Hand-over after the visit to the press builder

They build flexographic press lines for packaging printers. Today two people with a hoist change the printing sleeves. They want a six-axis industrial robot arm on a raised stand, with a gripper for the sleeves. The framework order is 3,000 a year.

**The arm**
- It carries 165 kg at the tool flange, gripper included, and reaches 2,655 mm from the base axis to the wrist centre.
- The first three axes run at 110°/s, the wrist axes at 150, 150 and 220°/s.
- The base turns 180° each way. The wrist turns ±360°, ±125° and ±360°.
- It repeats within 0.3 mm.
- Other tools may follow, so the flange is ISO 9409-1-125-6-M10.
- The hall crane allows 1,300 kg for the bare arm.

**The sleeves**
- They weigh up to 40 kg, are 1,000 mm long, and have bores of 106 to 114 mm.
- They stand upright in store, and the press takes them level.
- Nothing may touch the printing surface.
- A notch in one rim marks the register. Sleeves arrive up to 40° off, either way.

**The site**
- The arm's mounting face is 500 mm above a concrete floor. Everything on the floor fits within 1.8 × 3.6 m.
- Two shifts, paper dust, ink mist, wet wiping. Inks are water-based, so there is no explosion zone.
- Their cabinet holds the controller and servo amplifiers, on 400 V three-phase. Air is 6 bar.

**Safety**
- ISO 10218-1 applies.
- If power or air fails, no axis may sink and no sleeve may drop.
- Axis positions must survive a weekend switched off.

We are a general machine builder with machining, sheet metal, welding and painting. Outside firms supply mouldings, castings, forgings, extrusions, springs, heat treatment and drive components.

The designer's answer:

The worst static case is the arm stretched out level with 165 kg at the flange. I set the links at 312 mm from base axis to shoulder, 1,075 mm for the lower arm, and 1,280 mm along the forearm with a 225 mm offset. With the lower arm leaning 76° forward the reach is 312 + 1,075 sin 76° + √(1,280² + 225²) = 2,655 mm. The flange is another 215 mm out.

About the shoulder the payload gives 165 × 9.81 × 2.56 = 4.1 kN m. I estimate the arm's own weight at 5.1 kN m: 140 kg at 0.55 m, 230 kg at 1.2 m and 75 kg at 2.2 m. That makes 9.2 kN m.

## Springs carry half the shoulder's load

A 30 N m motor through a 201:1 reducer at 80% gives 4.8 kN m lasting. Alone it is only half enough. Doubling motor and reducer puts more mass and heat on the turret. A gas cylinder would be compact, but it loses pressure and needs recharging. I choose a balancer with three nested compression springs, pinned 245 mm from the shoulder axis. With the arm upright its line passes through that axis, so it gives no torque. At 76° it pulls 20.6 kN on a lever of 243 mm, which is 5.0 kN m. The motor keeps about 4.2 of its 4.8 kN m there. Its worst place is near 45°, where a load of 7.7 less the springs' 3.3 leaves 4.4. At 60° back the springs give some 4.3 kN m, also within the rating.

The price is tight springs. At full lean they are 214 mm long, and the outer one is solid at 9 × 21 = 189 mm. The 25 mm left is less than EN 13906 advises. The outer one carries 10.1 kN, which is 8 × 10,100 × 239 / (π × 21³) = 660 MPa before the coil's curvature is counted, which adds about 12%. All three are therefore chrome-vanadium spring steel, peened and preset. Their maker must confirm the gap and the fatigue life before release, or the shell must grow for longer springs.

The elbow has the same 201:1 drive. The payload gives 165 × 9.81 × 1.51 = 2.4 kN m there, and the forearm about 1.2, against 4.8.

## Wrist power through one tube

Motors at the wrist would save shafts, but three of 15 kg moved 1.2 m outward add 0.5 kN m at the shoulder and use up its margin. I put them above the elbow. Three shafts, 50, 35 and 18 mm across, run inside each other through the fixed forearm. The outer one turns the wrist through a hollow reducer at the forearm's nose. The other two go on through spiral bevel gears.

The overall ratios are 146, 147 and 94, so the motors run at up to 3,680 rpm of their 4,000, one axis at a time. The base has a 20:88 gear pair ahead of a hollow 35.6:1 reducer, 157 in all, which leaves room for a cable pipe of 108 mm bore.

All six reducers are bought cycloidal units with their own main bearings. The gear pairs come before them because that divides their lash. At the base, 0.24 mm on a 132 mm pitch radius becomes 0.24 / 132 / 35.6 × 2,870 = 0.15 mm at the flange. Our own gears are 42CrMo4, hobbed to size in tempered steel and induction hardened, which hardly moves the teeth, as we can't grind them.

## Castings, stand and floor

At 3,000 a year, patterns and core boxes pay. The arm's structure is ten ductile iron castings on a cast iron base. Welded housings would need many plates round each gear room and stress relief before boring. Sand casting asks for draft, core prints and 2 to 3 mm of stock on the machined faces. The forearm is about 128 mm outside and 96 mm inside where its tube begins. The 2.4 kN m there gives 17 MPa, so stiffness sets the section.

The stand could be a concrete plinth, but that has to cure and can't be moved. I weld a box of 12 mm plate, with a leaning flank on each side that widens its footing from 580 to about 1,190 mm. The top is faced after welding. I double the static tilting moment of 11 kN m for an emergency stop. That puts about 13 kN on each loaded M20 under the base.

One floor plate would weigh 700 kg. I split it into four, the heaviest about 260 kg, and the stand's 12 bolts tie them together. Twenty-two M20 anchors go into the concrete. Their pull-out has to be worked out once the press builder gives its grade and thickness.

## Stopping a full turn

A fixed lug and post would use up some of the base's 360°. Instead a pawl under the turret swings 40° to either side, so one post serves both ends. At full speed the arm brings about ½ × 2,600 × 1.92² = 4.8 kJ. The post's blade is meant to fold at about 80 kN over 80 mm, some 6 kJ, and is then renewed. A motor still driving at its peak of 7.8 kN m adds 2.2 kJ on the way, which is too much: the blade must be stronger, or the drive be proved to cut out first. Shoulder and elbow have cast stops with polyurethane pads.

## Holding a sleeve by its bore

Outside jaws would touch the printing surface, so a 90 mm aluminium tube goes down the bore and three lugs near its tip press outward. A 63 mm air cylinder gives 1,870 N at 6 bar. Its rod pushes pins through slots slanted 15°. With 13° allowed for friction the lugs press with 1,870 / tan 28° = 3,500 N together. At a friction of 0.3 that holds 1,050 N, against the sleeve's 400 N. They open from 100 to 116 mm.

With the tube level, sleeve and gripper load the wrist's second axis with 400 × 1.28 + 400 × 0.6 = 0.75 kN m, against 1.35 rated.

The last wrist axis could turn the sleeve into register, but the sensor would turn with it and never see the notch pass. So a small servo motor turns the tube in a crossed roller bearing, by a 4:1 toothed belt, while the sensor stays still.

## Lines, assembly and service

Two cable bundles make a free half turn in the base before they rise, 1,330 mm between clamps, to share the base's rotation. The gripper's line slides through a duct on the forearm. Its loop gives up about 950 mm, and two turns round the nose take about 890. With so little over, the line's length must be tried on the first arm.

Turret and base are joined on the bench and set on the stand. Then come lower arm, elbow, shafts from the front, forearm, wrist and gripper. The balancer is built under a press and held by two jacking screws while its rod pin goes in. Plugs in the lower arm give a key access to the draw bolts when a shoulder or elbow motor is changed. The brake leaves with the motor, so the axis must be held first. The lower arm is set upright, where the springs give no torque, with the forearm level and the empty gripper hanging. That leaves 1.2 + 0.4 × 1.28 = 1.7 kN m about either axis. A sling from the hall crane round the wrist's neck, 1.13 m out, holds it with 1.5 kN.

## Against the brief

- **Payload:** met on torque at the elbow, with 3.6 of 4.8 kN m. The shoulder's 4.4 of 4.8 rests on estimated weights, so the castings must be weighed, and its motor enlarged if they come out heavy. The reducers' makers must confirm the wrist units for lasting duty.
- **Reach:** met, 2,655 mm.
- **Speeds:** met by motor speed and ratio. Raising the shoulder's 4.4 kN m at 110°/s takes 10.6 kW from a 5.5 kW motor at 80% efficiency, and the elbow's 3.6 takes 8.6 kW from a like one, so their maker must confirm such short bursts. The base needs about 0.6 s to reach 110°/s at full stretch.
- **Ranges:** met by the bare arm. With the gripper on, missed in some poses: its mast and motor must pass the forearm, so the last axis turns fully only with the wrist straight, and the tilt needs the mast turned aside. The controller must block the rest. Whether changing sleeves needs any of those poses is a question for the press builder.
- **Repeatability, 0.3 mm:** to be tested.
- **Flange:** met, with six M10 on a 125 mm circle and an 80 mm recess.
- **Bare arm, 1,300 kg:** met, at 1,170 kg estimated. The iron wrist is the likeliest to come out heavy.
- **Sleeves:** weight, length and bores met by calculation. The lugs sit 1,005 to 1,055 mm from the cone above the tube, so a sleeve must stay at least 55 mm short of the cone. Pushed right up to it, the sleeve would miss the lugs. A tapered aluminium ring on the tube therefore stops the widest bore 75 mm below the cone and the smallest 91 mm. As the tip reaches 1,070 mm, it also stays 5 mm or more off the store's floor. The lugs touch only the bore. The tip is 104 mm across, which leaves 1 mm a side in the smallest bore. Held level on the bare tube, a sleeve's far end would sag 8 to 12 mm, so the ring's taper centres the rim there. It pushes the sleeve off with only 200 × tan 14° = 50 N, against the lugs' 1,050 N. Loading the press is to be tested. The ring is 116 mm across at most and leaves the notch in sight: the sensor looks in at 12° and meets the rim 2 to 3 mm outside the bore.
- **Register:** met, ±45°. Reading the notch is to be tested, as the hoses to the cone pass close to the sensor's line of sight.
- **Mounting height and floor area:** met, 500 mm and 1,570 × 3,214 mm.
- **Dust and wiping:** lip seals and O-rings close the gear rooms. To be tested.
- **Supplies:** met, with 400 V motors and a 6 bar cylinder.
- **Power or air loss:** for the axes, met by calculation. The shoulder brake holds 35 × 201 = 7.0 kN m against 4.4, the elbow's as much against 3.6, and the wrist tilt's 12 × 147 = 1.8 against 0.75. For the sleeve, a pilot-operated check valve shuts the air in. In the valve box it would let the sleeve drop if a hose burst between it and the cylinder, so it is screwed straight into the cylinder's grip port. A tee at the release port sends it the air that opens it. How long the shut-in air holds is to be tested. Slots at 15° don't lock with 13° of friction, so a slow leak would still free the sleeve. This need stays open until a spring behind the piston holds the lugs without air.
- **Positions:** met, by absolute encoders on four backup cells. A weekend of 64 hours at 20 mA takes 1.3 of their 12 Ah or so.
- **ISO 10218-1:** to be tested, the folding post above all.

design.py (build123d, millimetres) builds the pieces and their assembly, and ends with product, the parts list, where each made piece names the folder of its shop programs. Its other words: bodies: what moves as one, the first standing still; joins: how the copies of a body hold; joints: a tree, each at 0 in the pose drawn; stops: copies that meet at the end of a range; loops: pins that close a linkage; couples: gears, screws, belts and cables; followers: pushed along until they touch; springs: their two ends; order: each copy with the way it comes from, and how far; show: about six seconds of the product at work; stands: false if it is held, hung or bolted down; mounted: what a wall, door or bench holds; along: threaded on before the wire is fixed; pushed: stays until it is moved on; yearly: how many are made in a year; spec: the ratings, loads, sizes and flows of such a product; drives: what moves each axis; tools: tool points with their payload; harnesses: wires and cables with their ends, holds and runs, cut to length; tolerances: datums, sizes and fits that matter, by piece. Part 1 of 6:

FILE: design.py
"""Six-axis industrial robot, 165 kg payload and 2,655 mm reach, on a riser, with a mandrel gripper for printing sleeves.

Each link has its own frame: X forward, Y to the robot's left and Z up, with the lower arm upright and the forearm level.
Castings are drawn in their link's frame; round pieces are drawn along Z and placed by a frame on their axis.
"""
from collections import namedtuple
from functools import cache
from math import acos, atan2, cos, degrees, hypot, pi, radians, sin, tan

from build123d import *


# ---------------------------------------------------------------- kinds of feature
Drilled = namedtuple("Drilled", "frame d depth thread pitch flat reamed sink", defaults=(0, 0, False, False, 0))  # from its mouth down the frame's Z
Seat = namedtuple("Seat", "frame d depth open fit boss", defaults=(0, False, 0))  # machined round recess, from its floor up; open: the floor's hole
Facing = namedtuple("Facing", "frame length width")  # machined flat
Groove = namedtuple("Groove", "frame points")  # O-ring groove in a face, along an outline
Pocket = namedtuple("Pocket", "frame points depth")  # machined recess with an outline, from its floor up
Turned = namedtuple("Turned", "outside inside", defaults=((),))  # steps (diameter, length), or (diameter, length, end diameter), from Z = 0
Teeth = namedtuple("Teeth", "module count start width backlash", defaults=(0.05,))  # backlash: taken off each tooth
Folded = namedtuple("Folded", "thickness width path bend", defaults=(1,))  # path: the sheet's middle line in X and Z; bend: the inside radius, in thicknesses
Bearing = namedtuple("Bearing", "bore d width grams kind", defaults=("C3 deep groove ball bearing",))
Motor = namedtuple("Motor", "square corner flange length cap boss pilot circle screw shaft reach key draw")
Reducer = namedtuple("Reducer", "d body output spigot flange case face sleeve start bore depth seal")
Spring = namedtuple("Spring", "wire d coils free hand")

PITCH = {4: 0.7, 5: 0.8, 6: 1, 8: 1.25, 10: 1.5, 12: 1.75, 16: 2, 20: 2.5}
CLEARANCE = {4: 4.5, 5: 5.5, 6: 6.6, 8: 9, 10: 11, 12: 13.5, 16: 17.5, 20: 24}
HEAD = {4: (7, 3), 5: (8.5, 4), 6: (10, 5), 8: (13, 6), 10: (16, 8), 12: (18, 10), 16: (24, 14), 20: (30, 17)}  # ISO 4762: head and key
CLINCH, M20_WASHER = {4: (7.9, 2, 5.4), 5: (8.7, 2, 6.4), 6: (11, 4, 8.7)}, (37, 21, 3)  # clinch nuts: body, height, shank; ISO 7089
STOCK, LEAD_IN, PLAY = 2, 0.5, 0.04  # casting allowance, chamfer, clearance off spigots and pins
TIGHT, BONDED_PLAY, WIDE_PLAY, TAPER = 0.012, 0.02, 0.15, 2  # interference under a bearing ring; clearance of a bonded one, and of large spigots; draft
LONG_TAPER = 1.2  # draft of long draws
DRAFT, LONG_DRAFT = tan(radians(TAPER)), tan(radians(LONG_TAPER))
AXES = {"+X": ((0, 1, 0), (1, 0, 0)), "-X": ((0, 1, 0), (-1, 0, 0)), "+Y": ((0, 0, 1), (0, 1, 0)), "-Y": ((0, 0, 1), (0, -1, 0)),
        "+Z": ((1, 0, 0), (0, 0, 1)), "-Z": ((1, 0, 0), (0, 0, -1))}
HERE = Location()


def along(axis, x=0, y=0, z=0):
    """A frame at a point, with its Z along the named axis."""
    return Plane((x, y, z), *AXES[axis]).location


def up(z, turn=0):
    return Location((0, 0, z), (0, 0, turn))


def point(frame, x=0, y=0, z=0):
    return [round(v, 4) for v in (frame * Pos(x, y, z)).position]


def way(frame, x=0, y=0, z=1):
    return [round(v, 8) for v in ((frame * Pos(x, y, z)).position - frame.position).normalized()]


def polar(r, angle):
    return r * cos(radians(angle)), r * sin(radians(angle))


def circle(d, count, first=0):
    return [polar(d / 2, first + 360 * k / count) for k in range(count)]


def groups(d, each, step, first):
    """Three groups of bolts, between a cycloidal reducer's three crankshafts."""
    return [polar(d / 2, first + 120 * g + step * (k - (each - 1) / 2)) for g in range(3) for k in range(each)]


def grid(xs, ys):
    return [(x, y) for x in xs for y in ys]


def box(x0, x1, y0, y1, r=0):
    return [(x0, y0, r), (x1, y0, r), (x1, y1, r), (x0, y1, r)]


def mirrored(half):
    return half + [(p[0], -p[1], *p[2:]) for p in reversed(half) if p[1]]


def widened(points, by):
    """An outline, anticlockwise, moved outward."""
    if sum(a[0] * b[1] - a[1] * b[0] for a, b in zip(points, points[1:] + points[:1])) < 0:
        points = points[::-1]
    moved = []
    for before, corner, after in zip(points[-1:] + points[:-1], points, points[1:] + points[:1]):
        at, r = Vector(*corner[:2]), corner[2] if len(corner) > 2 else 0
        a, b = (at - Vector(*before[:2])).normalized(), (Vector(*after[:2]) - at).normalized()
        at += (a + b).cross(Vector(0, 0, 1)) * (by / (1 + a.dot(b)))
        moved.append((at.X, at.Y, r and r + (by if a.cross(b).Z > 0 else -by)))
    return moved


def length(turned):
    return sum(step[1] for step in turned.outside)


def meshed(angle, wheel, pinion):
    """The turn that puts a pinion in mesh, where it lies at that angle round its wheel."""
    return angle + 180 + (180 + angle * wheel.count) / pinion.count


class Screws(namedtuple("Screws", "frame points size length grip sunk", defaults=(0,))):
    """A set of like screws. The frame lies in the joint face, Z toward the heads; grip: joint face to head; sunk: depth of the counterbore."""

    def places(self, link):
        return [link * self.frame * Pos(x, y, self.grip) for x, y in self.points]

    def clear(self, piece=HERE, spot=0):
        heads = self.places(piece.inverse())
        bores = [Drilled(p * up(self.sunk), spot or HEAD[self.size][0] + 2, self.sunk, flat=True) for p in heads if self.sunk]
        return bores + [Drilled(p, CLEARANCE[self.size], self.grip + 1) for p in heads]

    def tapped(self, piece=HERE, through=0):
        pitch = PITCH[self.size]
        thread = through + 2 * pitch if through else self.length - self.grip + 2 * pitch
        return [Drilled(p * up(-self.grip), self.size, thread + 2 * pitch, thread, pitch) for p in self.places(piece.inverse())]

    def nut_holes(self, piece, sheet):
        return [Drilled(p * up(-self.grip), CLINCH[self.size][2], sheet.thickness + 1) for p in self.places(piece.inverse())]

    def nuts(self, link, sheet):
        """Where the clinch nuts sit, behind the sheet that the screws go into."""
        return [p * up(-self.grip - sheet.thickness) * Rot(180, 0, 0) for p in self.places(link)]


# ---------------------------------------------------------------- axes and pose
RISER_HEIGHT = 500
SHOULDER_X, SHOULDER_Z, ARM_LENGTH, ELBOW_OFFSET, FOREARM_LENGTH, FLANGE_X = 312, 670, 1075, 225, 1280, 215
J2_POSE, J3_POSE, J5_POSE, J6_POSE = -20, 4, 114, -28
J1_RANGE, J2_RANGE, J3_RANGE, J4_RANGE, J5_RANGE, J6_RANGE = (-180, 180), (-60, 76), (-64, 162), (-360, 360), (-125, 125), (-360, 360)
BASE = up(RISER_HEIGHT, 180)
TURRET = BASE
ARM = TURRET * Location((SHOULDER_X, 0, SHOULDER_Z), (0, J2_POSE, 0))
FORE = ARM * Location((0, 0, ARM_LENGTH), (0, -J3_POSE, 0)) * up(ELBOW_OFFSET)
WRIST = FORE * Pos(FOREARM_LENGTH, 0, 0)
TILT = WRIST * Rot(0, J5_POSE, 0)
TOOL = TILT * along("+X", FLANGE_X) * up(0, 90 + J6_POSE)

# ---------------------------------------------------------------- bought drive units, insides
LARGE_MOTOR = Motor(square=176, corner=52, flange=20, length=255, cap=45, boss=28, pilot=114.3, circle=200, screw=12, shaft=32, reach=79, key=10, draw=10)
WRIST_MOTOR = Motor(square=130, corner=40, flange=14, length=140, cap=26, boss=14, pilot=110, circle=145, screw=8, shaft=22, reach=50, key=6, draw=6)
TOOL_MOTOR = Motor(square=90, corner=29, flange=10, length=135, cap=36, boss=16, pilot=60, circle=100, screw=6, shaft=14, reach=60, key=5, draw=5)
PILOT_HEIGHT, SHAFT_SHOULDER, SOCKET_HEIGHT, SOCKET_BACK, MOTOR_WALL = 6, 8, 3, 44, 30
KEY_HEIGHT, KEY_ROOM = {5: 2, 6: 2.5, 10: 3}, 0.3  # DIN 6885, by width: how far a key stands out of its shaft; the room over it in the hub
J1_REDUCER = Reducer(d=450, body=385, output=330, spigot=20, flange=35, case=84, face=90, sleeve=156, start=-42, bore=126, depth=0, seal=226)
J2_REDUCER = Reducer(d=345, body=284, output=250, spigot=20, flange=30, case=97, face=105, sleeve=52, start=-142, bore=32, depth=72, seal=156)
J3_REDUCER = Reducer(d=292, body=240, output=218, spigot=16, flange=36, case=87, face=95, sleeve=52, start=-62, bore=32, depth=72, seal=156)
J4_REDUCER = Reducer(d=230, body=184, output=172, spigot=10, flange=47, case=47, face=55, sleeve=68, start=-50, bore=50, depth=42, seal=110)
J5_REDUCER = Reducer(d=200, body=156, output=130, spigot=8, flange=22, case=48, face=56, sleeve=40, start=-12, bore=22, depth=30, seal=52)
J6_REDUCER = Reducer(d=162, body=120, output=112, spigot=5, flange=38, case=38, face=44, sleeve=32, start=-6, bore=16, depth=20, seal=52)
MAIN_REDUCERS = (J1_REDUCER, J2_REDUCER, J3_REDUCER)
RATIO = {"J1": 35.6, "J2": 201, "J3": 201, "J4": 41, "J5": 41, "J6": 45}
DRAW_WEB, REGISTER = 8, 4  # the web under an input gear's draw bolt; how deep an output sits in its link
CORD, CORD_GROOVE, CORD_OFFSET = 2.5, (3.4, 2), 4  # O-ring cord, its face groove, and how far that lies outside the spigot
REBATE = 7.4  # how much wider than a spigot the step is that takes an O-ring round it
# Each bearing has one tight ring; the other slides into an H7 bore or onto a g6 seat.
BEARINGS = {"6004": Bearing(20, 42, 12, 69), "6006": Bearing(30, 55, 13, 116), "6806": Bearing(30, 42, 7, 26), "6810": Bearing(50, 65, 7, 52),
            "6913": Bearing(65, 90, 13, 210),
            "3011": Bearing(55, 90, 26, 550, "double row angular contact ball bearing"),
            "3304": Bearing(20, 52, 22.2, 230, "double row angular contact ball bearing"),
            "32905": Bearing(25, 42, 12, 64, "tapered roller bearing")}
CLAMP_HEIGHT, CLAMP_WIDTH, CLAMP_LENGTH, CLAMP_SCREWS = 64, 84, 30, 68
CLAMP_FACE = box(-CLAMP_WIDTH / 2, CLAMP_WIDTH / 2, -CLAMP_LENGTH / 2, CLAMP_LENGTH / 2, 6)
CAP = along("-Z", z=CLAMP_HEIGHT)  # a clamp is two like halves; the upper one goes on after the harness
BUNDLES = {"Arm": 31.5, "Sleeve": 58, "Shoulder": 26.5, "Wrist": 18.5}  # across the cables in a clamp
STOP_PAD, PAD_SCREWS, OVERRUN = (60, 36, 25), grid((-16, 16), (0,)), 1.5  # the end stops are met so many degrees past a range
ZERO_HOLE = (6, 9)  # reamed, one on each side of every joint: a two-pin gauge enters both when the axis stands at zero

# ---------------------------------------------------------------- platform and riser
FLOOR_T, FLOOR_FRONT, FLOOR_REAR, FLOOR_SEAMS, SEAM = 20, -1070, 500, (-1500, -430, 110, 470, 1720), 6
EDGE_BREAK = 0.3  # the rims of the thick plates are deburred by hand before they are painted
FLOOR_Y = [(a + SEAM / 2, b - SEAM / 2) for a, b in zip(FLOOR_SEAMS, FLOOR_SEAMS[1:])]
FLOOR_PLATES = {name: box(FLOOR_FRONT, FLOOR_REAR, *ys, 10) for name, ys in zip(("Left floor plate", "Floor plate", "Narrow floor plate"), FLOOR_Y)}
FLOOR_PLATES["Right floor plate"] = [(FLOOR_FRONT, FLOOR_Y[3][0], 10), (FLOOR_REAR, FLOOR_Y[3][0], 10), (FLOOR_REAR, 780, 10), (-280, 1330, 10), (-280, FLOOR_Y[3][1], 10),
                                     (FLOOR_FRONT, FLOOR_Y[3][1], 10)]
PLATE_ANCHORS = {"Left floor plate": [(-960, -480), (-445, -635), (-360, -740), (450, -480), *grid((-1030, -360, 450), (-1440,))],
                 "Floor plate": [(-950, -125), *grid((-1030, 450), (-330, 55))],
                 "Narrow floor plate": [(-810, 375), *grid((-950, 450), (235, 375))],
                 "Right floor plate": [(-360, 780), *grid((-960, 450), (540,)), *grid((-1030, -360), (1660,))]}
ANCHORS = [anchor for anchors in PLATE_ANCHORS.values() for anchor in anchors]
RISER_FOOT, RISER_FOOT_T = mirrored([(400, 590, 20), (290, 720, 20), (-290, 720, 20), (-400, 590, 20)]), 25
RISER_BOLTS, RISER_BOLT_LENGTH, FOOT_Z = grid((-180, 180), (-655, 655)) + grid((-360, 360), (-545, -200, 200, 545)), 45, FLOOR_T + RISER_FOOT_T
RISER_X, RISER_Y, RISER_WALL, RISER_TOP_T = 290, 290, 12, 25 - STOCK  # the top is faced after welding
RISER_TOP = box(-RISER_X - 15, RISER_X + 15, -RISER_Y - 15, RISER_Y + 15, 10)
RISER_VENT, BASE_DOWEL, BASE_DOWELS = 120, (16, 32), grid((0,), (-256, 256))
WALL_HEIGHT = RISER_HEIGHT - FOOT_Z - RISER_TOP_T
RISER_SIDE = box(-RISER_X, RISER_X, 0, WALL_HEIGHT)
RISER_END, RISER_END_X = box(RISER_WALL - RISER_Y, RISER_Y - RISER_WALL, 0, WALL_HEIGHT), RISER_X - 12
# On each side a folded plate makes a shoulder and a leaning flank; two gussets close it to a box.
FLANK_T, FLANK_BEND, FLANK_SHOULDER, FLANK_HEIGHT, FLANK_LEAN, SNIPE = 10, 2, 230, 400, radians(10), 15
FLANK_TOE = FLANK_T / 2 * sin(FLANK_LEAN)
RISER_FLANK = Folded(FLANK_T, 2 * RISER_X, [(0, FLANK_HEIGHT), (FLANK_SHOULDER, FLANK_HEIGHT), (FLANK_SHOULDER + (FLANK_HEIGHT - FLANK_TOE) * tan(FLANK_LEAN), FLANK_TOE)],
                     FLANK_BEND)
GUSSET_TOP, GUSSET_TOE = FLANK_HEIGHT - FLANK_T / 2, FLANK_SHOULDER + FLANK_HEIGHT * tan(FLANK_LEAN) - FLANK_T / 2 / cos(FLANK_LEAN)
SIDE_GUSSET = [(0, SNIPE), (SNIPE, 0), (GUSSET_TOE, 0), (GUSSET_TOE - GUSSET_TOP * tan(FLANK_LEAN), GUSSET_TOP, FLANK_BEND * FLANK_T + 2), (0, GUSSET_TOP)]

# ---------------------------------------------------------------- base and J1
FOOT, FOOT_T, BASE_TOP, BASE_REAR = mirrored([(290, 205, 30), (220, 280, 30), (-220, 280, 30), (-290, 205, 30)]), 45, 190, -325
FOOT_HOLES = grid((-228, 228), (-218, 218))  # for the transport brackets
BASE_CONE = [(0, 20), (274, 20), (268, 50), (212, 160, 30), (210, BASE_TOP + REGISTER + STOCK, 5), (0, BASE_TOP + REGISTER + STOCK)]
BASE_ROOM = [(0, -10), (232, -10), (232, 55, 30), (186, 148, 25), (75, 148, 10), (54, 168, 20), (54, 200), (0, 200)]
TUNNEL_Y, TUNNEL_TOP, TUNNEL_WALL = 105, 175, 30
TUNNEL, TUNNEL_ROOM = box(-TUNNEL_Y - TUNNEL_WALL, TUNNEL_Y + TUNNEL_WALL, 10, TUNNEL_TOP, 20), box(-TUNNEL_Y, TUNNEL_Y, -30, TUNNEL_TOP - TUNNEL_WALL, 15)
BASE_CLAMP_X, BASE_CLAMP_Z, NUT_PLATE_T = -290, 90, 6  # the clamps lie against the tunnel's walls, and are screwed from outside
J1 = along("-Z", z=BASE_TOP + J1_REDUCER.face)
PIPE_SEAT, PIPE_FLANGE_T, PIPE_BORE, SEAL_TRACK = (170, 13), 6, 108, (120, 40)  # seat in the base and hardened track: diameter, length
CABLE_PIPE = Turned([(PIPE_SEAT[0] - PLAY, PIPE_FLANGE_T), (SEAL_TRACK[0] + 1, 153), SEAL_TRACK], [(PIPE_BORE, 199)])  # in one piece; track and spigot are ground together
PIPE_AT, PIPE_SEAL, GROMMET = up(BASE_TOP - PIPE_SEAT[1]), 116, (3, 12, 4)  # edge bushes: wall, depth, rim
J1_BACKLASH = 0.12  # the mesh stays free until its centres close by 0.33; bores, spigots and run-out bring 0.26 at most
J1_WHEEL, J1_PINION = Teeth(3, 88, 0, 26, J1_BACKLASH), Teeth(3, 20, 46, 30, J1_BACKLASH)
J1_GEAR = Turned([(270, 26)], [(J1_REDUCER.sleeve, REGISTER), (126, 22)])
J1_GEAR_AT = up(BASE_TOP + J1_REDUCER.face - J1_REDUCER.start - REGISTER)
J1_PINION_BLANK = Turned([(50, 46), (66, 30)], [(32, 76)])
J1_MOTOR_ANGLE, J1_MOTOR_Z = -105, 400
J1_MOTOR_XY = polar(J1_WHEEL.module * (J1_WHEEL.count + J1_PINION.count) / 2, J1_MOTOR_ANGLE)
J1_MOTOR = along("-Z", *J1_MOTOR_XY, J1_MOTOR_Z)
J1_ROTOR = J1_MOTOR * up(0, -meshed(J1_MOTOR_ANGLE, J1_WHEEL, J1_PINION))
LIP_SEAL, LIP_SEAL_Z = Bearing(120, 150, 12, 110), 354
J1_SUMP, J1_DRAIN = (220, 2), up(174, 300) * along("+X", 212)  # old grease leaves under the reducer
# J1's stop: a pawl that hangs in a notch under the deck swings aside as far as the notch lets it, so that one post serves both ends
STOP_R, STOP_T, PAWL_Z, PAWL_R, PAWL_LENGTH, PAWL_SWING = 290, 25, 322, 15, 80, 40
PAWL, PAWL_AT = box(-PAWL_R, PAWL_R, -PAWL_LENGTH - PAWL_R, PAWL_R, PAWL_R - 0.5), along("+X", STOP_R - STOP_T / 2, 0, PAWL_Z)
PAWL_BOSS, PAWL_PIN, PAWL_PIN_AT = box(STOP_R - 30, STOP_R + 32, -92, 92, 8), (16, 60, 12, 18), PAWL_AT * up(-14)  # ISO 7379 shoulder screw: diameter, length, thread, length
PAWL_BOSS_Z, PAWL_RIB = 281, box(228, STOP_R - 22, -15, 15, 5)  # the rib takes the pin's thread
PAWL_GAP = 1.5  # a side, to the notch's two cast cheeks, which are reamed in line and both carry the pin
PAWL_WASHER = (22, 16.1, 1.2)  # DIN 988, one in each gap; their thickness is picked to suit the casting, so that the pawl swings freely
PAWL_NOTCH = [(side * ((60 - rise) * tan(radians(PAWL_SWING)) + PAWL_R / cos(radians(PAWL_SWING))), rise - 60) for side, rise in ((-1, 0), (1, 0), (1, 80), (-1, 80))]
# The post is the part that gives. Struck on the flat, its blade folds at the root under 80 kN and takes 6 kJ in 80 mm, 16 degrees of J1; the arm brings 4.8 kJ.
# Its dowelled foot and the pawl are stronger than the blade; a bent post is renewed
POST_FOOT, POST_FOOT_T, POST_HEIGHT, POST_BLADE, FORGING_DRAFT = box(-40, 40, -100, 100, 12), 25, 104, (26, 16), 5  # blade: thickness at root and tip
STOP_POST = [(y, z, r) for z, y, r in mirrored([(-STOCK, 110, 0), (POST_FOOT_T, 110, 0), (POST_FOOT_T, POST_BLADE[0] / 2, 8), (POST_HEIGHT, POST_BLADE[1] / 2, 5)])]
POST_SEAT, POST_DOWELS = Pos(BASE_REAR + 41, 0, TUNNEL_TOP - STOCK), grid((0,), (-48, 48))
BOX_REAR, BOX_Y, BOX_Z, BOX_HEIGHT = -495, 230, 105, 177.5
CONNECTOR_BOX = Folded(3, BOX_HEIGHT, [(30 - BOX_Y, BOX_REAR + 1.5), (-BOX_Y, BOX_REAR + 1.5), (-BOX_Y, BASE_REAR - 1.5), (BOX_Y, BASE_REAR - 1.5),
                                        (BOX_Y, BOX_REAR + 1.5), (BOX_Y - 30, BOX_REAR + 1.5)])
BOX_AT, BOX_WINDOW = along("+X", z=BOX_Z), box(-100, 100, -75, 35, 15)
CONNECTOR_PANEL = Folded(2, 2 * BOX_Y + 4, [(-92, -171), (-92, -1), (92, -1), (92, -171)])
BOX_SEAL = CONNECTOR_BOX._replace(width=3)  # foam on both edges of the box, which the panel's flanges squeeze by a quarter
PANEL = Plane((BOX_REAR - CONNECTOR_PANEL.thickness, 0, BOX_Z), (0, 0, 1), (-1, 0, 0)).location
PANEL_SOCKETS, SOCKET_BODY, SOCKET_FLANGE = (45, 130), (82, 35), (113, 43)  # one for each bundle
SOCKET_SCREWS = grid((-51.5, 51.5), (-16, 16))  # heavy-duty bulkhead housing, size 16 B: four M4 on 103 x 32
BATTERY_Y, BATTERY_CASE, D_CELL, CELL_PITCH = -140, (96, 96, 68), (33.5, 61.5), 36
AIR_INLET, EARTH_STUD, SOCKET_DEPTH = Pos(-45, 178), along("-Z", 50, 180), 10
TOOTHED_WASHER = (11, 6.4, 0.7)  # under each earth lug, on a masked spot

# ---------------------------------------------------------------- turret and J2
DECK_Z, DECK_T, GEAR_ROOM_Z, DRUM_D, DRUM_Y = 380, 42, 352, 370, (-110, 40)
DECK = [(-300, 355, 20), (95, 355, 30), (155, 310, 40), (215, 150, 120), (400, 50, 40), (400, -120, 40), (200, -170, 100), (70, -275, 100), (-150, -275, 80), (-300, -90, 60)]
TURRET_RING = [(0, 278), (238, 278, 4), (244, 330, 8), (253, 345), (0, 345)]
PEDESTAL = [(165, 360), (392, 360), (400, 470, 120), (470, 620), (150, 620), (170, 480, 120)]
PEDESTAL_POCKET = [(195, 388, 15), (365, 388, 15), (371, 478, 15), (270, 478, 60), (195, 515, 12)]
RIGHT_WALL, RIGHT_WALL_Y = [(-290, 360), (200, 360), (200, 800), (150, 800, 10), (95, 755, 60), (-270, 728, 80), (-370, 715, 20), (-385, 640, 20), (-290, 480, 80)], (-52, -19)
WALL_ARCH = box(-75, 135, DECK_Z + 1, 510, 35)
WALL_POCKET = [(-255, 420, 20), (-115, 420, 20), (-115, 550, 30), (95, 550, 20), (95, 715, 20), (-280, 690, 20), (-290, 580, 20), (-255, 510, 40)]
LEFT_WALL, LEFT_WALL_Y = [(-298, 360), (70, 360), (70, 440, 25), (-70, 450, 150), (-195, 520, 200), (-322, 705), (-398, 640), (-298, 470, 60)], (318, 352)
LEFT_POCKET = [(-275, 400, 10), (-90, 400, 10), (-90, 428, 10), (-210, 500, 100), (-290, 610, 8), (-322, 580, 8), (-275, 480, 60)]
LIFTING_PAD, LIFTING_HOLE = box(-250, -170, 700, 765, 8), Pos(-210, -48, 765)
WALL_BOSS = along("+Y", -270, LEFT_WALL_Y[1] + 3, 406)  # tapped, for a transport bracket
CORE_JOINTS = (-28, 335)  # the side cores meet in the walls, and what they form has its draft from there
BALANCER_Y, PIVOT_X, CRANK, EAR_D, EAR_OUT, EAR_T, PIN_D = 150, -358, 245, 116, 205, 39, 40
# The flanges of the trunnion bushes run between two faced pads on the ears; the raw ears stand 6 clear of the shell
TRUNNION_Y, TRUNNION_BUSH, BUSH_FLANGE, EAR_PLAY, EAR_PAD, EAR_STOCK = 160, 26, (53, 2), 0.3, 56, 3
EAR_BORE = EAR_OUT - TRUNNION_Y - BUSH_FLANGE[1] - EAR_PLAY
J2 = along("+Y", SHOULDER_X, DRUM_Y[1], SHOULDER_Z)
J2_MOTOR = along("+Y", SHOULDER_X, DRUM_Y[0], SHOULDER_Z)
EARS = [along("+Y", PIVOT_X, BALANCER_Y + EAR_OUT, SHOULDER_Z), along("-Y", PIVOT_X, BALANCER_Y - EAR_OUT, SHOULDER_Z)]
# End stops: a striker cast on the lower arm squeezes a pad against a cast lug, square on
J2_STOP_R, J2_STRIKER_ANGLE, J2_STRIKER_HALF, J2_STRIKER_Y = 240, 20, 24, 0
J2_STOPS = {side: J2 * up(-22, J2_STRIKER_ANGLE + end + side * OVERRUN) for side, end in zip((-1, 1), J2_RANGE)}
J2_PADS = [at * along("-Y" if side > 0 else "+Y", J2_STOP_R, side * (J2_STRIKER_HALF + STOP_PAD[2])) * up(0, 90) for side, at in J2_STOPS.items()]
J2_LUG = [(165, 0), (276, 0, 4), (276, 30, 16), (105, 88)]  # along the radius, and back from the pad
CABLE_GUARD = Folded(3, 130, [(-20, 1.5), (85, 1.5), (115, -40)])
CABLE_GUARD_AT = along("+Y", 10, LEFT_WALL_Y[1], 410)

# ---------------------------------------------------------------- lower arm
ARM_ROWS = [(20, -152, 152, 96, 221), (120, -138, 152, 88, 228), (220, -112, 151, 68, 237), (330, -93, 152, 56, 243), (450, -84, 156, 78, 246),
            (570, -82, 160, 120, 247), (690, -86, 162, 144, 247), (810, -100, 160, 146, 246), (930, -124, 154, 147, 244),
            (1060, -138, 138, 148, 241)]  # height, back, front, inner face, outer face
ARM_PARTING, ARM_WALL, ARM_EDGE = 194, 13, 25
HUB_R, HUB_Y, HUB_FLOOR, HUB_RECESS = 170, (85, 225), 195, 250
HEAD_R, HEAD_Y, HEAD_FLOOR, HEAD_RECESS = 153, (140, 250), 228, 228
HUB_RELIEF = 150  # left as cast inside both bolt circles
LUG, LUG_Y = mirrored([(-115, 108), (-CRANK - 52, 35, 50)]), ((93, 117), (183, 220))
HEAD_RIB, HEAD_RIB_Y = [(90, 880), (180, 900, 35), (182, 1050, 120), (120, 1160), (60, 1100)], (165, 238)
ARM_BOSS, ARM_BOSS_Y, ARM_BOSS_HOLES = box(126, 166, 600, 745, 16), 256, grid((146,), (625, 720))  # for the user's fittings
CHANNEL_X, CHANNEL_WIDTH, CHANNEL_FLOOR = 40, 102, 190
CHANNEL = [(205, 262), (330, CHANNEL_FLOOR, 150), (715, CHANNEL_FLOOR, 150), (850, 262), (850, 300), (205, 300)]  # height and Y of the cable channel
CORE_WINDOWS, CORE_WINDOW_D = (372, 525, 678), 56
COVER_Y, COVER_Z, COVER_T = 256, 525, 2
ARM_COVER, COVER_SCREWS = box(-120, 120, -76, 76, 6), grid((-105, 105), (-65, 65))
COVER_AT = along("+Y", CHANNEL_X, COVER_Y, COVER_Z)

# ---------------------------------------------------------------- balancer
ROD_PIN_X, ROD_PIN_Z = SHOULDER_X - CRANK * cos(radians(J2_POSE)), SHOULDER_Z + CRANK * sin(radians(J2_POSE))
ROD_REACH = hypot(ROD_PIN_X - PIVOT_X, ROD_PIN_Z - SHOULDER_Z)
BALANCER = TURRET * Location((PIVOT_X, BALANCER_Y, SHOULDER_Z), (0, 90 + degrees(atan2(SHOULDER_Z - ROD_PIN_Z, ROD_PIN_X - PIVOT_X)), 0))  # Z toward the rod pin
SHELL_REAR, SHELL_FRONT, SHELL_BORE, SHELL_HATCH, FRONT_T, FRONT_RIM = -178, 310, 274, 84, 16, 20
SHELL = [(0, SHELL_REAR - STOCK), (72, SHELL_REAR - STOCK), (76, SHELL_REAR + 3), (122, SHELL_REAR + 5, 14), (146, -140, 25), (146, 255, 10), (164, 270, 8),
         (164, SHELL_FRONT + STOCK), (0, SHELL_FRONT + STOCK)]
SHELL_ROOM = [(0, -163), (118, -163, 8), (135, -138, 15), (135, SHELL_FRONT + 10), (0, SHELL_FRONT + 10)]
FRONT_PLATE = [(0, -3), (56, -3), (60, -7), (140, -7), (140.2, -STOCK), (164, -STOCK), (163, FRONT_RIM + STOCK, 3), (132, FRONT_RIM + STOCK, 4), (124, 14, 4), (66, 14, 4),
               (58, FRONT_T + STOCK), (0, FRONT_T + STOCK)]
ROD_D, ROD_LENGTH, EYE_NECK, EYE_WIDTH, STUD = 50, 478, 78, 60, (33, 2, 70)
ROD_EYE = mirrored([(47, 47, 46), (-30, 47, 40), (-55, 30, 20), (-EYE_NECK - STOCK, 30)])
ROD_END = ROD_REACH - EYE_NECK - ROD_LENGTH
# The chromed rod runs in two lined bushes, 77 apart, behind a wiper; a nipple feeds the ring of grease between wiper and bush
GUIDE_BUSH, GUIDE_BUSH_Z, ROD_WIPER, GUIDE_LENGTH, GUIDE_FLANGE = (55, ROD_D + 0.1, 30), (0, 77), (56, 5, 7), 120, 17  # wiper: diameter, seat, height
ROD_GUIDE = Turned([(66 - PLAY, GUIDE_LENGTH - GUIDE_FLANGE), (106, GUIDE_FLANGE)], [(GUIDE_BUSH[0], GUIDE_LENGTH - ROD_WIPER[2]), (ROD_WIPER[0], ROD_WIPER[2])])
GUIDE_NIPPLE = along("-X", -53, 0, GUIDE_LENGTH - ROD_WIPER[2] - 3)
# Under the rear cap are two M12 holes. Two M12 x 70 jacking screws in them push the spring plate on and hold the springs' 12 kN while the rod pin goes in or out
JACK_HOLES = circle(114, 2)
SPRING_PLATE = Turned([(236, 10, 260), (260, 8), (96, 12)], [(22, 18), (ROD_D + 0.1, 12)])
REAR_CAP = Turned([(SHELL_HATCH - 0.2, 4), (136, 14)], [(60, 14), (0, 4)])
# Nested 5 apart, each with its ends in grooves of its own: 11 kN with the arm upright and 21 kN at full lean, a range of 353 MPa at most.
# Peened and preset chrome-vanadium bar, at 771 MPa of the 830 that it bears; the slenderest is 4.3 mean diameters long, and buckles at no length
SPRINGS = {"Outer spring": Spring(21, 260, 7, 720, "right"), "Second spring": Spring(17, 208, 9, 700, "left"), "Third spring": Spring(14, 164, 11.5, 640, "right")}
SPRING_GROOVE = 4
SPRING_FOOT, SPRING_SEAT = ROD_END - SPRING_GROOVE, SHELL_FRONT - 5 + SPRING_GROOVE
SPRING_LENGTH = SPRING_SEAT - SPRING_FOOT
PIN_HEAD, BUSH_D = (84, 8), 44
TRUNNION_PIN = Turned([(PIN_D - PLAY, EAR_OUT - TRUNNION_Y + 23), PIN_HEAD])
ROD_PIN = Turned([(PIN_D - PLAY, LUG_Y[1][1] - LUG_Y[0][0]), PIN_HEAD])
ROD_PIN_AT = along("+Y", -CRANK, LUG_Y[1][1])
EYE_AT = BALANCER * along("+Y", z=ROD_REACH)

# ---------------------------------------------------------------- elbow casing, wrist gears and forearm
DISC_D, DISC_Y, MOTOR_FACE, GEAR_FLOOR, CASING_FRONT, CASING_HALF, GEAR_BORE = 330, (30, 100), 150, 170, 270, 135, 160
J3 = along("+Y", 0, DISC_Y[1], -ELBOW_OFFSET)
J3_MOTOR = along("+Y", 0, DISC_Y[0], -ELBOW_OFFSET)
CASING_PARTING = 56  # along Y, through the disc and the neck
CASING_NECK = [(0, -225), (50, -78), (110, -70, 40), (160, -20), (262, -20), (262, -215, 100), (244, -304, 40), (105, -335)]
NECK_POCKET = [(174, -186, 12), (243, -186, 14), (228, -283, 30), (160, -296, 12), (176, -240, 100)]
NECK_RELIEF = box(180, 236, -164, -120, 10)
CASING_WEB = [(CASING_PARTING + 4, -238), (CASING_PARTING, -239), (-85, -205, 25), (-100, -90), (CASING_PARTING + 4, -90)]
MOTOR_PLATE = [(135, 135, 30), (-135, 135, 30), (-135, -135, 30), (CASING_PARTING, -139), (96, -138, 10), (96, -30, 10), (135, -5, 10)]
GEARBOX_HALF, GEARBOX_ROWS = 114, [(MOTOR_FACE + 10, 40), (215, 48), (248, 70), (CASING_FRONT + STOCK, 104)]  # X, and the radius of the shoulders, which run into the round flange
SIDE_BOSS = [(140, -135, 22), (215, -160, 40), (CASING_FRONT + 12, -160, 9), (CASING_FRONT + 12, 24, 9), (245, 62, 30), (172, 62, 12), (172, -50, 20), (140, -75, 22)]
SIDE_POCKET = [(156, -124, 14), (215, -143, 40), (254, -143, 24), (254, -66, 24), (196, -66, 40), (156, -88, 14)]
# For the user's fittings: an oblong pad across the gearbox's top, and a boss behind and beside it
TOP_PAD, TOP_PAD_Z, TOP_PAD_HOLES, TOP_BOSSES, TOP_BOSS_Z = box(226, 260, -64, 30, 12), 138, grid((243,), (-46, 12)), [(234, 72), (203, -72)], 124
ROOT_T, NOSE_X = 20, 995
CENTRE_DISTANCE, WRIST_BACKLASH = 96, 0.11
WRIST_MOTOR_ANGLE = {"J4": 225, "J5": 135, "J6": 45}
CENTRE_TEETH = {"J4": Teeth(2, 75, 0, 16), "J5": Teeth(2, 70, 0, 16), "J6": Teeth(2, 65, 16, 16)}
PINION_TEETH = {"J4": Teeth(2, 21, 70, 18, WRIST_BACKLASH), "J5": Teeth(2, 26, 42, 18, WRIST_BACKLASH), "J6": Teeth(2, 31, 14, 18, WRIST_BACKLASH)}
# Involute splines of module 1 go by their diameter over the teeth; a hub is bored SPLINE_DEPTH less, and broached.
SPLINE_DEPTH, SPLINE_LENGTH, SPLINE_LEAD = 3, 42, 2
SPLINE_RELIEF = (11, 2.4)  # width and depth of the groove that the hob runs out into
DRIVE_SHAFT = {"J4": (50, 5, 239, 985), "J5": (35, 5, 211, 1176), "J6": (18, 0, 170, 1224)}  # diameter, wall, from X, to X
# Both ends of the gaps between the three shafts have thin lip seals, which part the wrist's bath from the gearbox's: sizes, and the X of each one's open side
SHAFT_SEALS = {"J5": (Bearing(35, 42, 4, 4), (268, NOSE_X + 48)), "J6": (Bearing(18, 26, 4, 2), (227, 1160))}
SEAL_BORES = {"J4": ((42, 33), None), "J5": ((26, 20), (26, 20)), "J6": (None, None)}  # in the rear and the front end of each shaft: diameter, depth
TRACK_GRIND = 0.05  # a side: between their splines the shafts are ground, and they are hard where seals run
HUB_BORE = {j: shaft[0] - SPLINE_DEPTH for j, shaft in DRIVE_SHAFT.items()}
CENTRE_GEAR = {"J4": Turned([(154, 16), (72, 20), (65 + TIGHT, 13)], [(65 + BONDED_PLAY, 7), (60, 2), (HUB_BORE["J4"], 40)]),
               "J5": Turned([(144, 16), (55, 12), (50 + TIGHT, 7)], [(42 + BONDED_PLAY, 7), (38, 2), (HUB_BORE["J5"], 26)]),
               "J6": Turned([(30 + TIGHT, 13), (36, 3), (134, 16), (34, 12), (30 + TIGHT, 7)], [(HUB_BORE["J6"], 51)])}
WAVE_SPRING = (54, 47, 0.6, 2)  # diameter, bore, strip, fitted height: it presses the 6006's floating outer ring, and takes up the stack of gears and bearings
CENTRE_GEAR_X, SET_SCREW_Z = {"J4": 229, "J5": 201, "J6": 157}, {"J4": 26, "J5": 23, "J6": 39}
WAVE_SPRING_AT = along("+X", CENTRE_GEAR_X["J6"] - WAVE_SPRING[3])
PINION = {"J4": Turned([(36, 70), (46, 18)], [(22, 88)]), "J5": Turned([(36, 42), (56, 18)], [(22, 60)]),
          "J6": Turned([(36, 14), (66, 18), (36, 12)], [(22, 44)])}
PINION_ROOM = {"J4": (54, 259), "J5": (64, 232), "J6": (74, 216)}  # diameter, and the X that it reaches
WRIST_MOTORS = {j: along("+X", MOTOR_FACE, *polar(CENTRE_DISTANCE, a)) for j, a in WRIST_MOTOR_ANGLE.items()}
WRIST_ROTORS = {j: WRIST_MOTORS[j] * up(0, meshed(a, CENTRE_TEETH[j], PINION_TEETH[j])) for j, a in WRIST_MOTOR_ANGLE.items()}
KEY, KEY_FROM_END = (20, 6, 6), 12
END_WASHER, J1_WASHER = (30, 6.6, 3), (46, 11, 5)
FOREARM = [(0, CASING_FRONT - 7), (83, CASING_FRONT - 7), (83, CASING_FRONT - STOCK), (113, CASING_FRONT - STOCK), (113, CASING_FRONT + ROOT_T + STOCK, 3),
           (84, CASING_FRONT + ROOT_T + STOCK, 5), (76, 330, 80), (64, 385, 150), (62, 890, 60), (72, 925, 60), (104, 962, 20), (115, 966, 5),
           (115, NOSE_X + STOCK), (0, NOSE_X + STOCK)]
FOREARM_ROOM = [(0, 255), (40, 255), (40, 294), (32, 295), (32, 308), (62, 310, 8), (59, 330, 60), (48, 385, 100), (46, 890, 60), (55, 924, 20), (71, 940, 3), (40, 941),
                (40, 960), (74, 960, 5), (84, 974, 5), (84, 1005), (0, 1005)]
NOSE_SEAL, NOSE_SEAL_X = Bearing(J4_REDUCER.sleeve, 90, 10, 45), 948  # keeps the wrist's grease out of the forearm
ROOT_SEAL, ROOT_SEAL_X, ROOT_TRACK = Bearing(DRIVE_SHAFT["J4"][0], 72, 8, 30), 296, 30  # keeps the gearbox's out: it runs on the J4 shaft, past bearing and spline
DUCT, DUCT_FLOOR, DUCT_X, DUCT_Z, DUCT_PADS, DUCT_HOLE, PLUG_LIP = (50, 60, 3), 5, (362, 895), 85, (470, 790), 20, 1.5
DUCT_AT, DUCT_LENGTH, DUCT_END_T, DUCT_CORNER = along("+X", DUCT_X[0], 0, DUCT_Z + DUCT[1] / 2), DUCT_X[1] - DUCT_X[0], 5, 14
# The gripper's line slides through the duct in two bell mouths. Its slack hangs in a loop on the forearm's right side, which gives up 950 mm:
# two turns round the nose, with J4 and J6 both at their ends, take 890
LINE_D, LINE_LENGTH, MOUTH = 14, 2750, (32, 28)  # a bell mouth's hole and bore
DUCT_PORTS = grid((6.5 - DUCT[0] / 2, DUCT[0] / 2 - 6.5), (6.5 - DUCT[1] / 2, DUCT[1] / 2 - 6.5))  # for the end plates' screws
DUCT_ENDS = [DUCT_AT * Rot(180, 0, 0), DUCT_AT * up(DUCT_LENGTH)]
SIDE_PADS, SIDE_PAD_Y = (584, 782), 72
# The gripper's harness plugs into the robot's on the forearm's right side
SOCKET_PLATE, SOCKET_PLATE_T, SOCKET_PLATE_X, SOCKET_PADS = box(-66, 66, -150, 16, 10), 4, 470, grid((-45, 45), (0,))
SOCKET_PLATE_AT = Plane((SOCKET_PLATE_X, -SIDE_PAD_Y, 0), (1, 0, 0), (0, -1, 0)).location
TOOL_SOCKET_Y = -115
TOOL_SOCKET = SOCKET_PLATE_AT * Pos(0, TOOL_SOCKET_Y, SOCKET_PLATE_T)
J4 = along("+X", NOSE_X)
CABLE_HOOD = Folded(4, 100, [(72, 2), (2, 2), (2, 76), (14, 94)])  # a foot on the casing's side, a roof over the sleeve's clamp, a flared lip
CABLE_HOOD_AT, HOOD_CLAMP = along("+Y", 282, CASING_HALF, -54), (8, 27)  # the clamp hangs so far forward and out
PLUG_GUARD = Folded(2, 100, [(22, 1), (-25, 1), (-25, 28), (-105, 28), (-105, 4)])
PLUG_GUARD_AT = Plane((205, CASING_HALF, 5), (1, 0, 0), (0, 1, 0)).location
J3_STOP_R, J3_STRIKER, J3_STRIKER_Y, J3_LUG_Y = 187, (149, 210), 103, 90  # the striker's two faces, as angles on the lower arm
J3_PAD_Y = 117
J3_STOPS = {side: J3 * up(J3_PAD_Y - DISC_Y[1], face + end + side * OVERRUN) for side, face, end in zip((-1, 1), J3_STRIKER, J3_RANGE)}
J3_PADS = [at * along("-Y" if side > 0 else "+Y", J3_STOP_R, side * STOP_PAD[2]) * Rot(0, LONG_TAPER, 0) * up(0, 90) for side, at in J3_STOPS.items()]
J3_LUG_FACES = {side: [point(at, J3_STOP_R + side * x, side * STOP_PAD[2])[::2] for x in (32, -32)] for side, at in J3_STOPS.items()}
J3_LUG = [*J3_LUG_FACES[-1], (218, -148), (194, -148), *J3_LUG_FACES[1], (122, -112)]

# ---------------------------------------------------------------- wrist
WRIST_REAR = NOSE_X + J4_REDUCER.face - FOREARM_LENGTH
WRIST_FLANGE = [(0, WRIST_REAR - 6), (99, WRIST_REAR - 6), (99, -212, 3), (93, -209), (92, -188.4, 5), (64, -187), (0, -187)]
NECK_ROWS = [(-192, 62, 62, 60), (-150, 58, 57, 50), (-100, 56, 52, 38), (-30, 55, 52, 22)]  # X, half width, half height, corner radius
WRIST_PLATE, WRIST_PLATE_T, WRIST_PLATE_AT = box(-24, 24, -16, 16, 3), 0.5, Pos(-125, 0, 58)  # the wrist's type plate, on a cast pad
NECK_RIB, NECK_RIB_HALF = [(-90, -46), (-90, -65), (-106, -65, 20), (-170, -54), (-170, -46)], 20  # runs out from the J5 flange along the neck
KNUCKLE_D, KNUCKLE_Y, J5_FLANGE_D, J5_FLANGE_Y, BEVEL_ROOM = 136, 60, 204, (-66, -44), 104
J5 = along("-Y", y=J5_FLANGE_Y[0])
J5_BEVEL, MITRE, BEVEL_FACE, BEVEL_GAP = (36, 48), 22, 0.72, 0.4  # pitch radii; where the teeth begin, as a share of the cone
THROAT, MITRE_WAY = 82, 48  # they pass the J5 bevel pinion, 76.8 over its teeth, and the cheek mitres, 46.8
NECK_BEARING_X, MITRE_BEARINGS, PINION_END = -68, (36, 72), 130  # the J6 shaft mitre's two bearings stand back to back inside the J5 bevel pinion
# Thread, pitch, size and width of a KM11, and of a hexagon nut whose socket (40.5 outside) goes down the pinion's 43 bore
LOCK_NUTS = {"Pinion": (55, 2, 75, 11), "Mitre": (25, 1.5, 30, 8)}
NUT_Z = {"Pinion": BEARINGS["3011"].width - NECK_BEARING_X, "Mitre": MITRE_BEARINGS[1] + BEARINGS["32905"].width}
MITRE_END = NUT_Z["Mitre"] + 10
SHIM, SHIMS = 0.5, {55: 68, 25: 35, 22: 32, 20: 28, 16: 22, 80: 89.8}  # bore: diameter; one behind each bevel gear, picked to set its mesh, and one for the neck spacer
COUPLING = Turned([(47, 25)], [(HUB_BORE["J5"], 21), (HUB_BORE["J5"], 4, 38)])
# The reducer's face clamps the 3011 through the spacer and a shim. Ring and spacer are tried in dry, the drop from the joint face is gauged,
# and the shim is picked, in steps of 0.05, to stand 0.02 to 0.07 proud: 22 to 78 kN on the ring, of the bolts' 500
NECK_SPACER_LENGTH = -WRIST_REAR - NUT_Z["Pinion"] - SHIM
NECK_SPACER = Turned([(89.8, NECK_SPACER_LENGTH)], [(82, NECK_SPACER_LENGTH)])
CHEEK_TEETH, IDLER_TEETH = Teeth(2, 24, 8, 16), Teeth(2, 34, 0, 16)
IDLER_X = CHEEK_TEETH.count + IDLER_TEETH.count
LAY_X, TILT_FRONT, CASE_REAR, LEG_X = 2 * IDLER_X, 153, -78, 106
CASE_Y, RETAINER_Y, BRIDGE_Y, CHEEK_Y = (63, 112), 76, -39, (-142, -92)
RING_NIP, JOURNAL_FLOAT = 0.1, 1  # the 3304 outer rings stand proud of the faced floor; the 6913 slides on its journal, clear of the shoulder
# A lip seal outside the 6913, in the same bore and on the same journal, closes the wrist's bath at the left cheek
CHEEK_SEAL = Bearing(65, 90, 7, 36)
JOURNAL_LENGTH = BEARINGS["6913"].width + CHEEK_SEAL.width

JOURNAL_Y = KNUCKLE_Y - JOURNAL_LENGTH
BEVEL_ROOF = JOURNAL_Y - 5
CASE_FLOOR = RETAINER_Y - RING_NIP
GEAR_CASE = mirrored([(TILT_FRONT, 45, 6), (128, 69, 15), (-42, 69, 20), (CASE_REAR, 32, 20)])
GEAR_CASE_ROOM = mirrored([(145, 25, 12), (115, 50, 15), (-32, 50, 15), (-60, 22, 15)])
COVER_SEAL = widened(GEAR_CASE_ROOM, CORD_OFFSET)
BRIDGE = mirrored([(TILT_FRONT + STOCK, 82), (134, 82, 8), (73, 0, 24)])  # between the cheeks its flanks stand back, clear of the neck at both ends of J5
BRIDGE_LEG = mirrored([(TILT_FRONT + STOCK, 82), (127, 82, 8), (LEG_X, 52, 8)])
CHEEK = mirrored([(TILT_FRONT, 82, 8), (10, 100), (-40, 60)])
CHEEK_BOLTS = [(side * z, -x) for side in (-1, 1) for x, z in ((137, 12), (122, 38), (137, 68))]
CHEEK_DOWELS, CHEEK_DOWEL, GEAR_COVER_T = grid((-48, 48), (-141,)), (10, 32), 6
GEAR_COVER_AT = Plane((0, CASE_Y[1], 0), (1, 0, 0), (0, 1, 0)).location
CHEEK_GEAR, GEAR_RING = Turned([(38, 8), (52, 16)], [(20, 24)]), (28, 20.1, 2)  # DIN 988 support ring between the hub and the bearing's inner ring
CHEEK_GEAR_Y = RETAINER_Y + GEAR_RING[2]
# The idler's bearing lies between a shoulder and a circlip DIN 472 42 x 1.75
IDLER = Turned([(72, 16), (54, 5)], [(37, 2), (42 - TIGHT, 19)])
CIRCLIP_GROOVE, CIRCLIP_Z = (44.5, 1.85), IDLER.inside[0][1] + BEARINGS["6004"].width  # groove: diameter, width
CIRCLIP_T, CIRCLIP_BACK, CIRCLIP_OFFSET, CIRCLIP_LUG, CIRCLIP_GAP, CIRCLIP_HOLE = 1.75, 4.1, 0.8, 5.9, 7, 2.5  # its bore lies off centre, toward the lugs
IDLER_PIN = Turned([(16.04, 12), (26, 12 + RING_NIP), (20 - TIGHT, 12)])
RETAINER, RETAINER_T = mirrored([(142, 22, 8), (114, 44, 10), (-34, 44, 14)]), 3
J6 = along("+X", TILT_FRONT)
FLANGE_RECESS = 80
TOOL_FLANGE = Turned([(160, 21)], [(J6_REDUCER.output, 3), (J6_REDUCER.seal, 7), (0, 3), (FLANGE_RECESS, 8)])  # ISO 9409-1-125-6-M10: rim 160 h8, recess 80 H7
FLANGE_AT, FLANGE_CIRCLE, FLANGE_DOWEL = up(-length(TOOL_FLANGE)), 125, (10, 24)
OUTPUT_DOWEL, OUTPUT_DOWEL_AT = (6, 14), FLANGE_AT * Pos(-48, 0, 3)  # clocks the flange on the reducer
FLANGE_OUTLET = up(7, 120) * along("+X", 80)  # where the J6 reducer's old grease comes out

# ---------------------------------------------------------------- gripper
# The mandrel goes down into a sleeve, and three lugs in its collar grip the bore. An air cylinder in the cone works them by a long rod.
# The servo motor turns barrel, cone and mandrel by a toothed belt
HEAD_SPIGOT, HEAD_PLAY = 4, 0.08
PLATE_Z, PLATE_T, PLATE_HALF, PLATE_END = 25, 30, 62, 330
ADAPTER, ADAPTER_AT = Turned([(FLANGE_RECESS - PLAY, 6), (160, PLATE_Z), (FLANGE_RECESS - PLAY, HEAD_SPIGOT)], [(40, 6 + PLATE_Z + HEAD_SPIGOT)]), up(-6)
GRIPPER_PLATE = mirrored([(PLATE_END, PLATE_HALF, 15), (110, PLATE_HALF, 30), (66, 110, 80), (-110, 110, 109)])
HEAD_Z, HEAD_POST, HEAD_POSTS = PLATE_Z + PLATE_T, Turned([(16, 40)], [(8.2, 40)]), circle(196, 6)
# The head turns in a crossed roller bearing with ten M5 in each ring; the shoulders are its maker's
HEAD_BEARING, BEARING_CIRCLES, BEARING_SHOULDERS, REGISTER_RANGE = Bearing(80, 165, 22, 2610, "bolted crossed roller bearing"), (97, 148), (114, 134), (-45, 45)
BEARINGS["RU124"] = HEAD_BEARING
RING_D, RING_Z = 215, HEAD_Z + length(HEAD_POST)
HEAD_RING, BEARING_FLOOR = Turned([(RING_D, 59)], [(HEAD_BEARING.d, 30), (BEARING_SHOULDERS[1], 29)]), RING_Z + 30
BEARING_Z, CAP_RIM = BEARING_FLOOR - HEAD_BEARING.width, (116, 5)
HEAD_BARREL = Turned([(HEAD_BEARING.bore - TIGHT, HEAD_SPIGOT), (BEARING_SHOULDERS[0], 4), (130, 26), (196, 80)], [(60, 20), (110, 89), CAP_RIM])
BARREL_AT, BARREL_GROOVES = up(BEARING_FLOOR - HEAD_SPIGOT), ((176, 58, 10), (176, 84, 10))  # grooves: diameter, from, width
CONE_Z = BEARING_FLOOR - HEAD_SPIGOT + length(HEAD_BARREL)
# Belt HTD 755-5M-15, with one flange on each pulley; the motor shifts 1.5 in its holes to tension it. The belt's own teeth are left out
TOOL_MOTOR_X, MOTOR_SHIFT, BELT_Z, BELT_WIDTH, BELT_PITCH, BELT_BACK, BELT_CORD = 220, 1.5, 73, 15, 5, 1.7, 0.57
PULLEY_TEETH, TOOTH_SPACE = {"Head": 96, "Motor": 24}, (3.4, 2.2)  # a tooth space, across and deep, with the 3.25 mouth of HTD 5M
PULLEY_D = {name: round(teeth * BELT_PITCH / pi - 2 * BELT_CORD, 2) for name, teeth in PULLEY_TEETH.items()}
PULLEY_Z, PULLEY_FACE, PULLEY_FLANGE = BELT_Z - 2, BELT_WIDTH + 3, (158, 2)
HEAD_PULLEY = Turned([(PULLEY_FLANGE[0], PULLEY_FACE + PULLEY_FLANGE[1]), (BEARING_SHOULDERS[0], BEARING_Z - PULLEY_Z - PULLEY_FACE - PULLEY_FLANGE[1]),
                      (HEAD_BEARING.bore - TIGHT, HEAD_SPIGOT)], [(60, BEARING_Z - PULLEY_Z + HEAD_SPIGOT)])
MOTOR_PULLEY = Turned([(28, 11), (42, 2), (PULLEY_D["Motor"], PULLEY_FACE)], [(TOOL_MOTOR.shaft, 13 + PULLEY_FACE)])
TOOL_MOTOR_AT, MOTOR_PULLEY_AT = along("+Z", TOOL_MOTOR_X, 0, PLATE_Z) * up(0, -90), Pos(TOOL_MOTOR_X, 0, BELT_Z - 14) * up(0, -90)
PULLEY_SCREW, M6_WASHER = along("-X", PLAY / 4 - TOOL_MOTOR.shaft / 2 - 6, 0, 6), (17, 6.4, 3)  # DIN 7349, thick enough to bridge the wide holes
# The cone is the cylinder: 63 bore, 1,870 N at 6 bar. Its cap is trapped under the barrel and centres the two; its floor is bonded in
AIR_BORE, AIR_STROKE, AIR_CORD, AIR_GROOVE, PUSH_ROD_D, PISTON_BOSS, ROD_SOCKET = 63, 30, 3.5, (57.2, 4.8), 16, (30, 6), 10
CYLINDER_CAP = Turned([(CAP_RIM[0] - HEAD_PLAY, 2 * CAP_RIM[1] - 0.2), (AIR_BORE - HEAD_PLAY, 30)])
PISTON = Turned([PISTON_BOSS, (AIR_BORE - HEAD_PLAY, 24), PISTON_BOSS], [(15, 9), (CLEARANCE[8], 17), (PUSH_ROD_D + PLAY, ROD_SOCKET)])
ROD_SEAL = (24, PUSH_ROD_D, 6)
CYLINDER_FLOOR = Turned([(AIR_BORE - PLAY, 18)], [(ROD_SEAL[0], ROD_SEAL[2] + 1), (PUSH_ROD_D + HEAD_PLAY, 17 - ROD_SEAL[2])])
PISTON_Z = CONE_Z + CAP_RIM[1] + CYLINDER_CAP.outside[1][1]
CYLINDER_CAP_Z, CYLINDER_FLOOR_Z = PISTON_Z - length(CYLINDER_CAP), PISTON_Z + length(PISTON) + AIR_STROKE
AIR_GROOVES = {name: [(AIR_GROOVE[0], z, AIR_GROOVE[1])] for name, z in (("Cylinder cap", 28), ("Piston", (length(PISTON) - AIR_GROOVE[1]) / 2))}
MANDREL, MANDREL_SOCKET, COLLAR_SPIGOT, SLEEVE_NEWTONS, CONE_D = (90, 5, 1100), 125, 35, 400, 146  # the mandrel is rated for a 40 kg sleeve
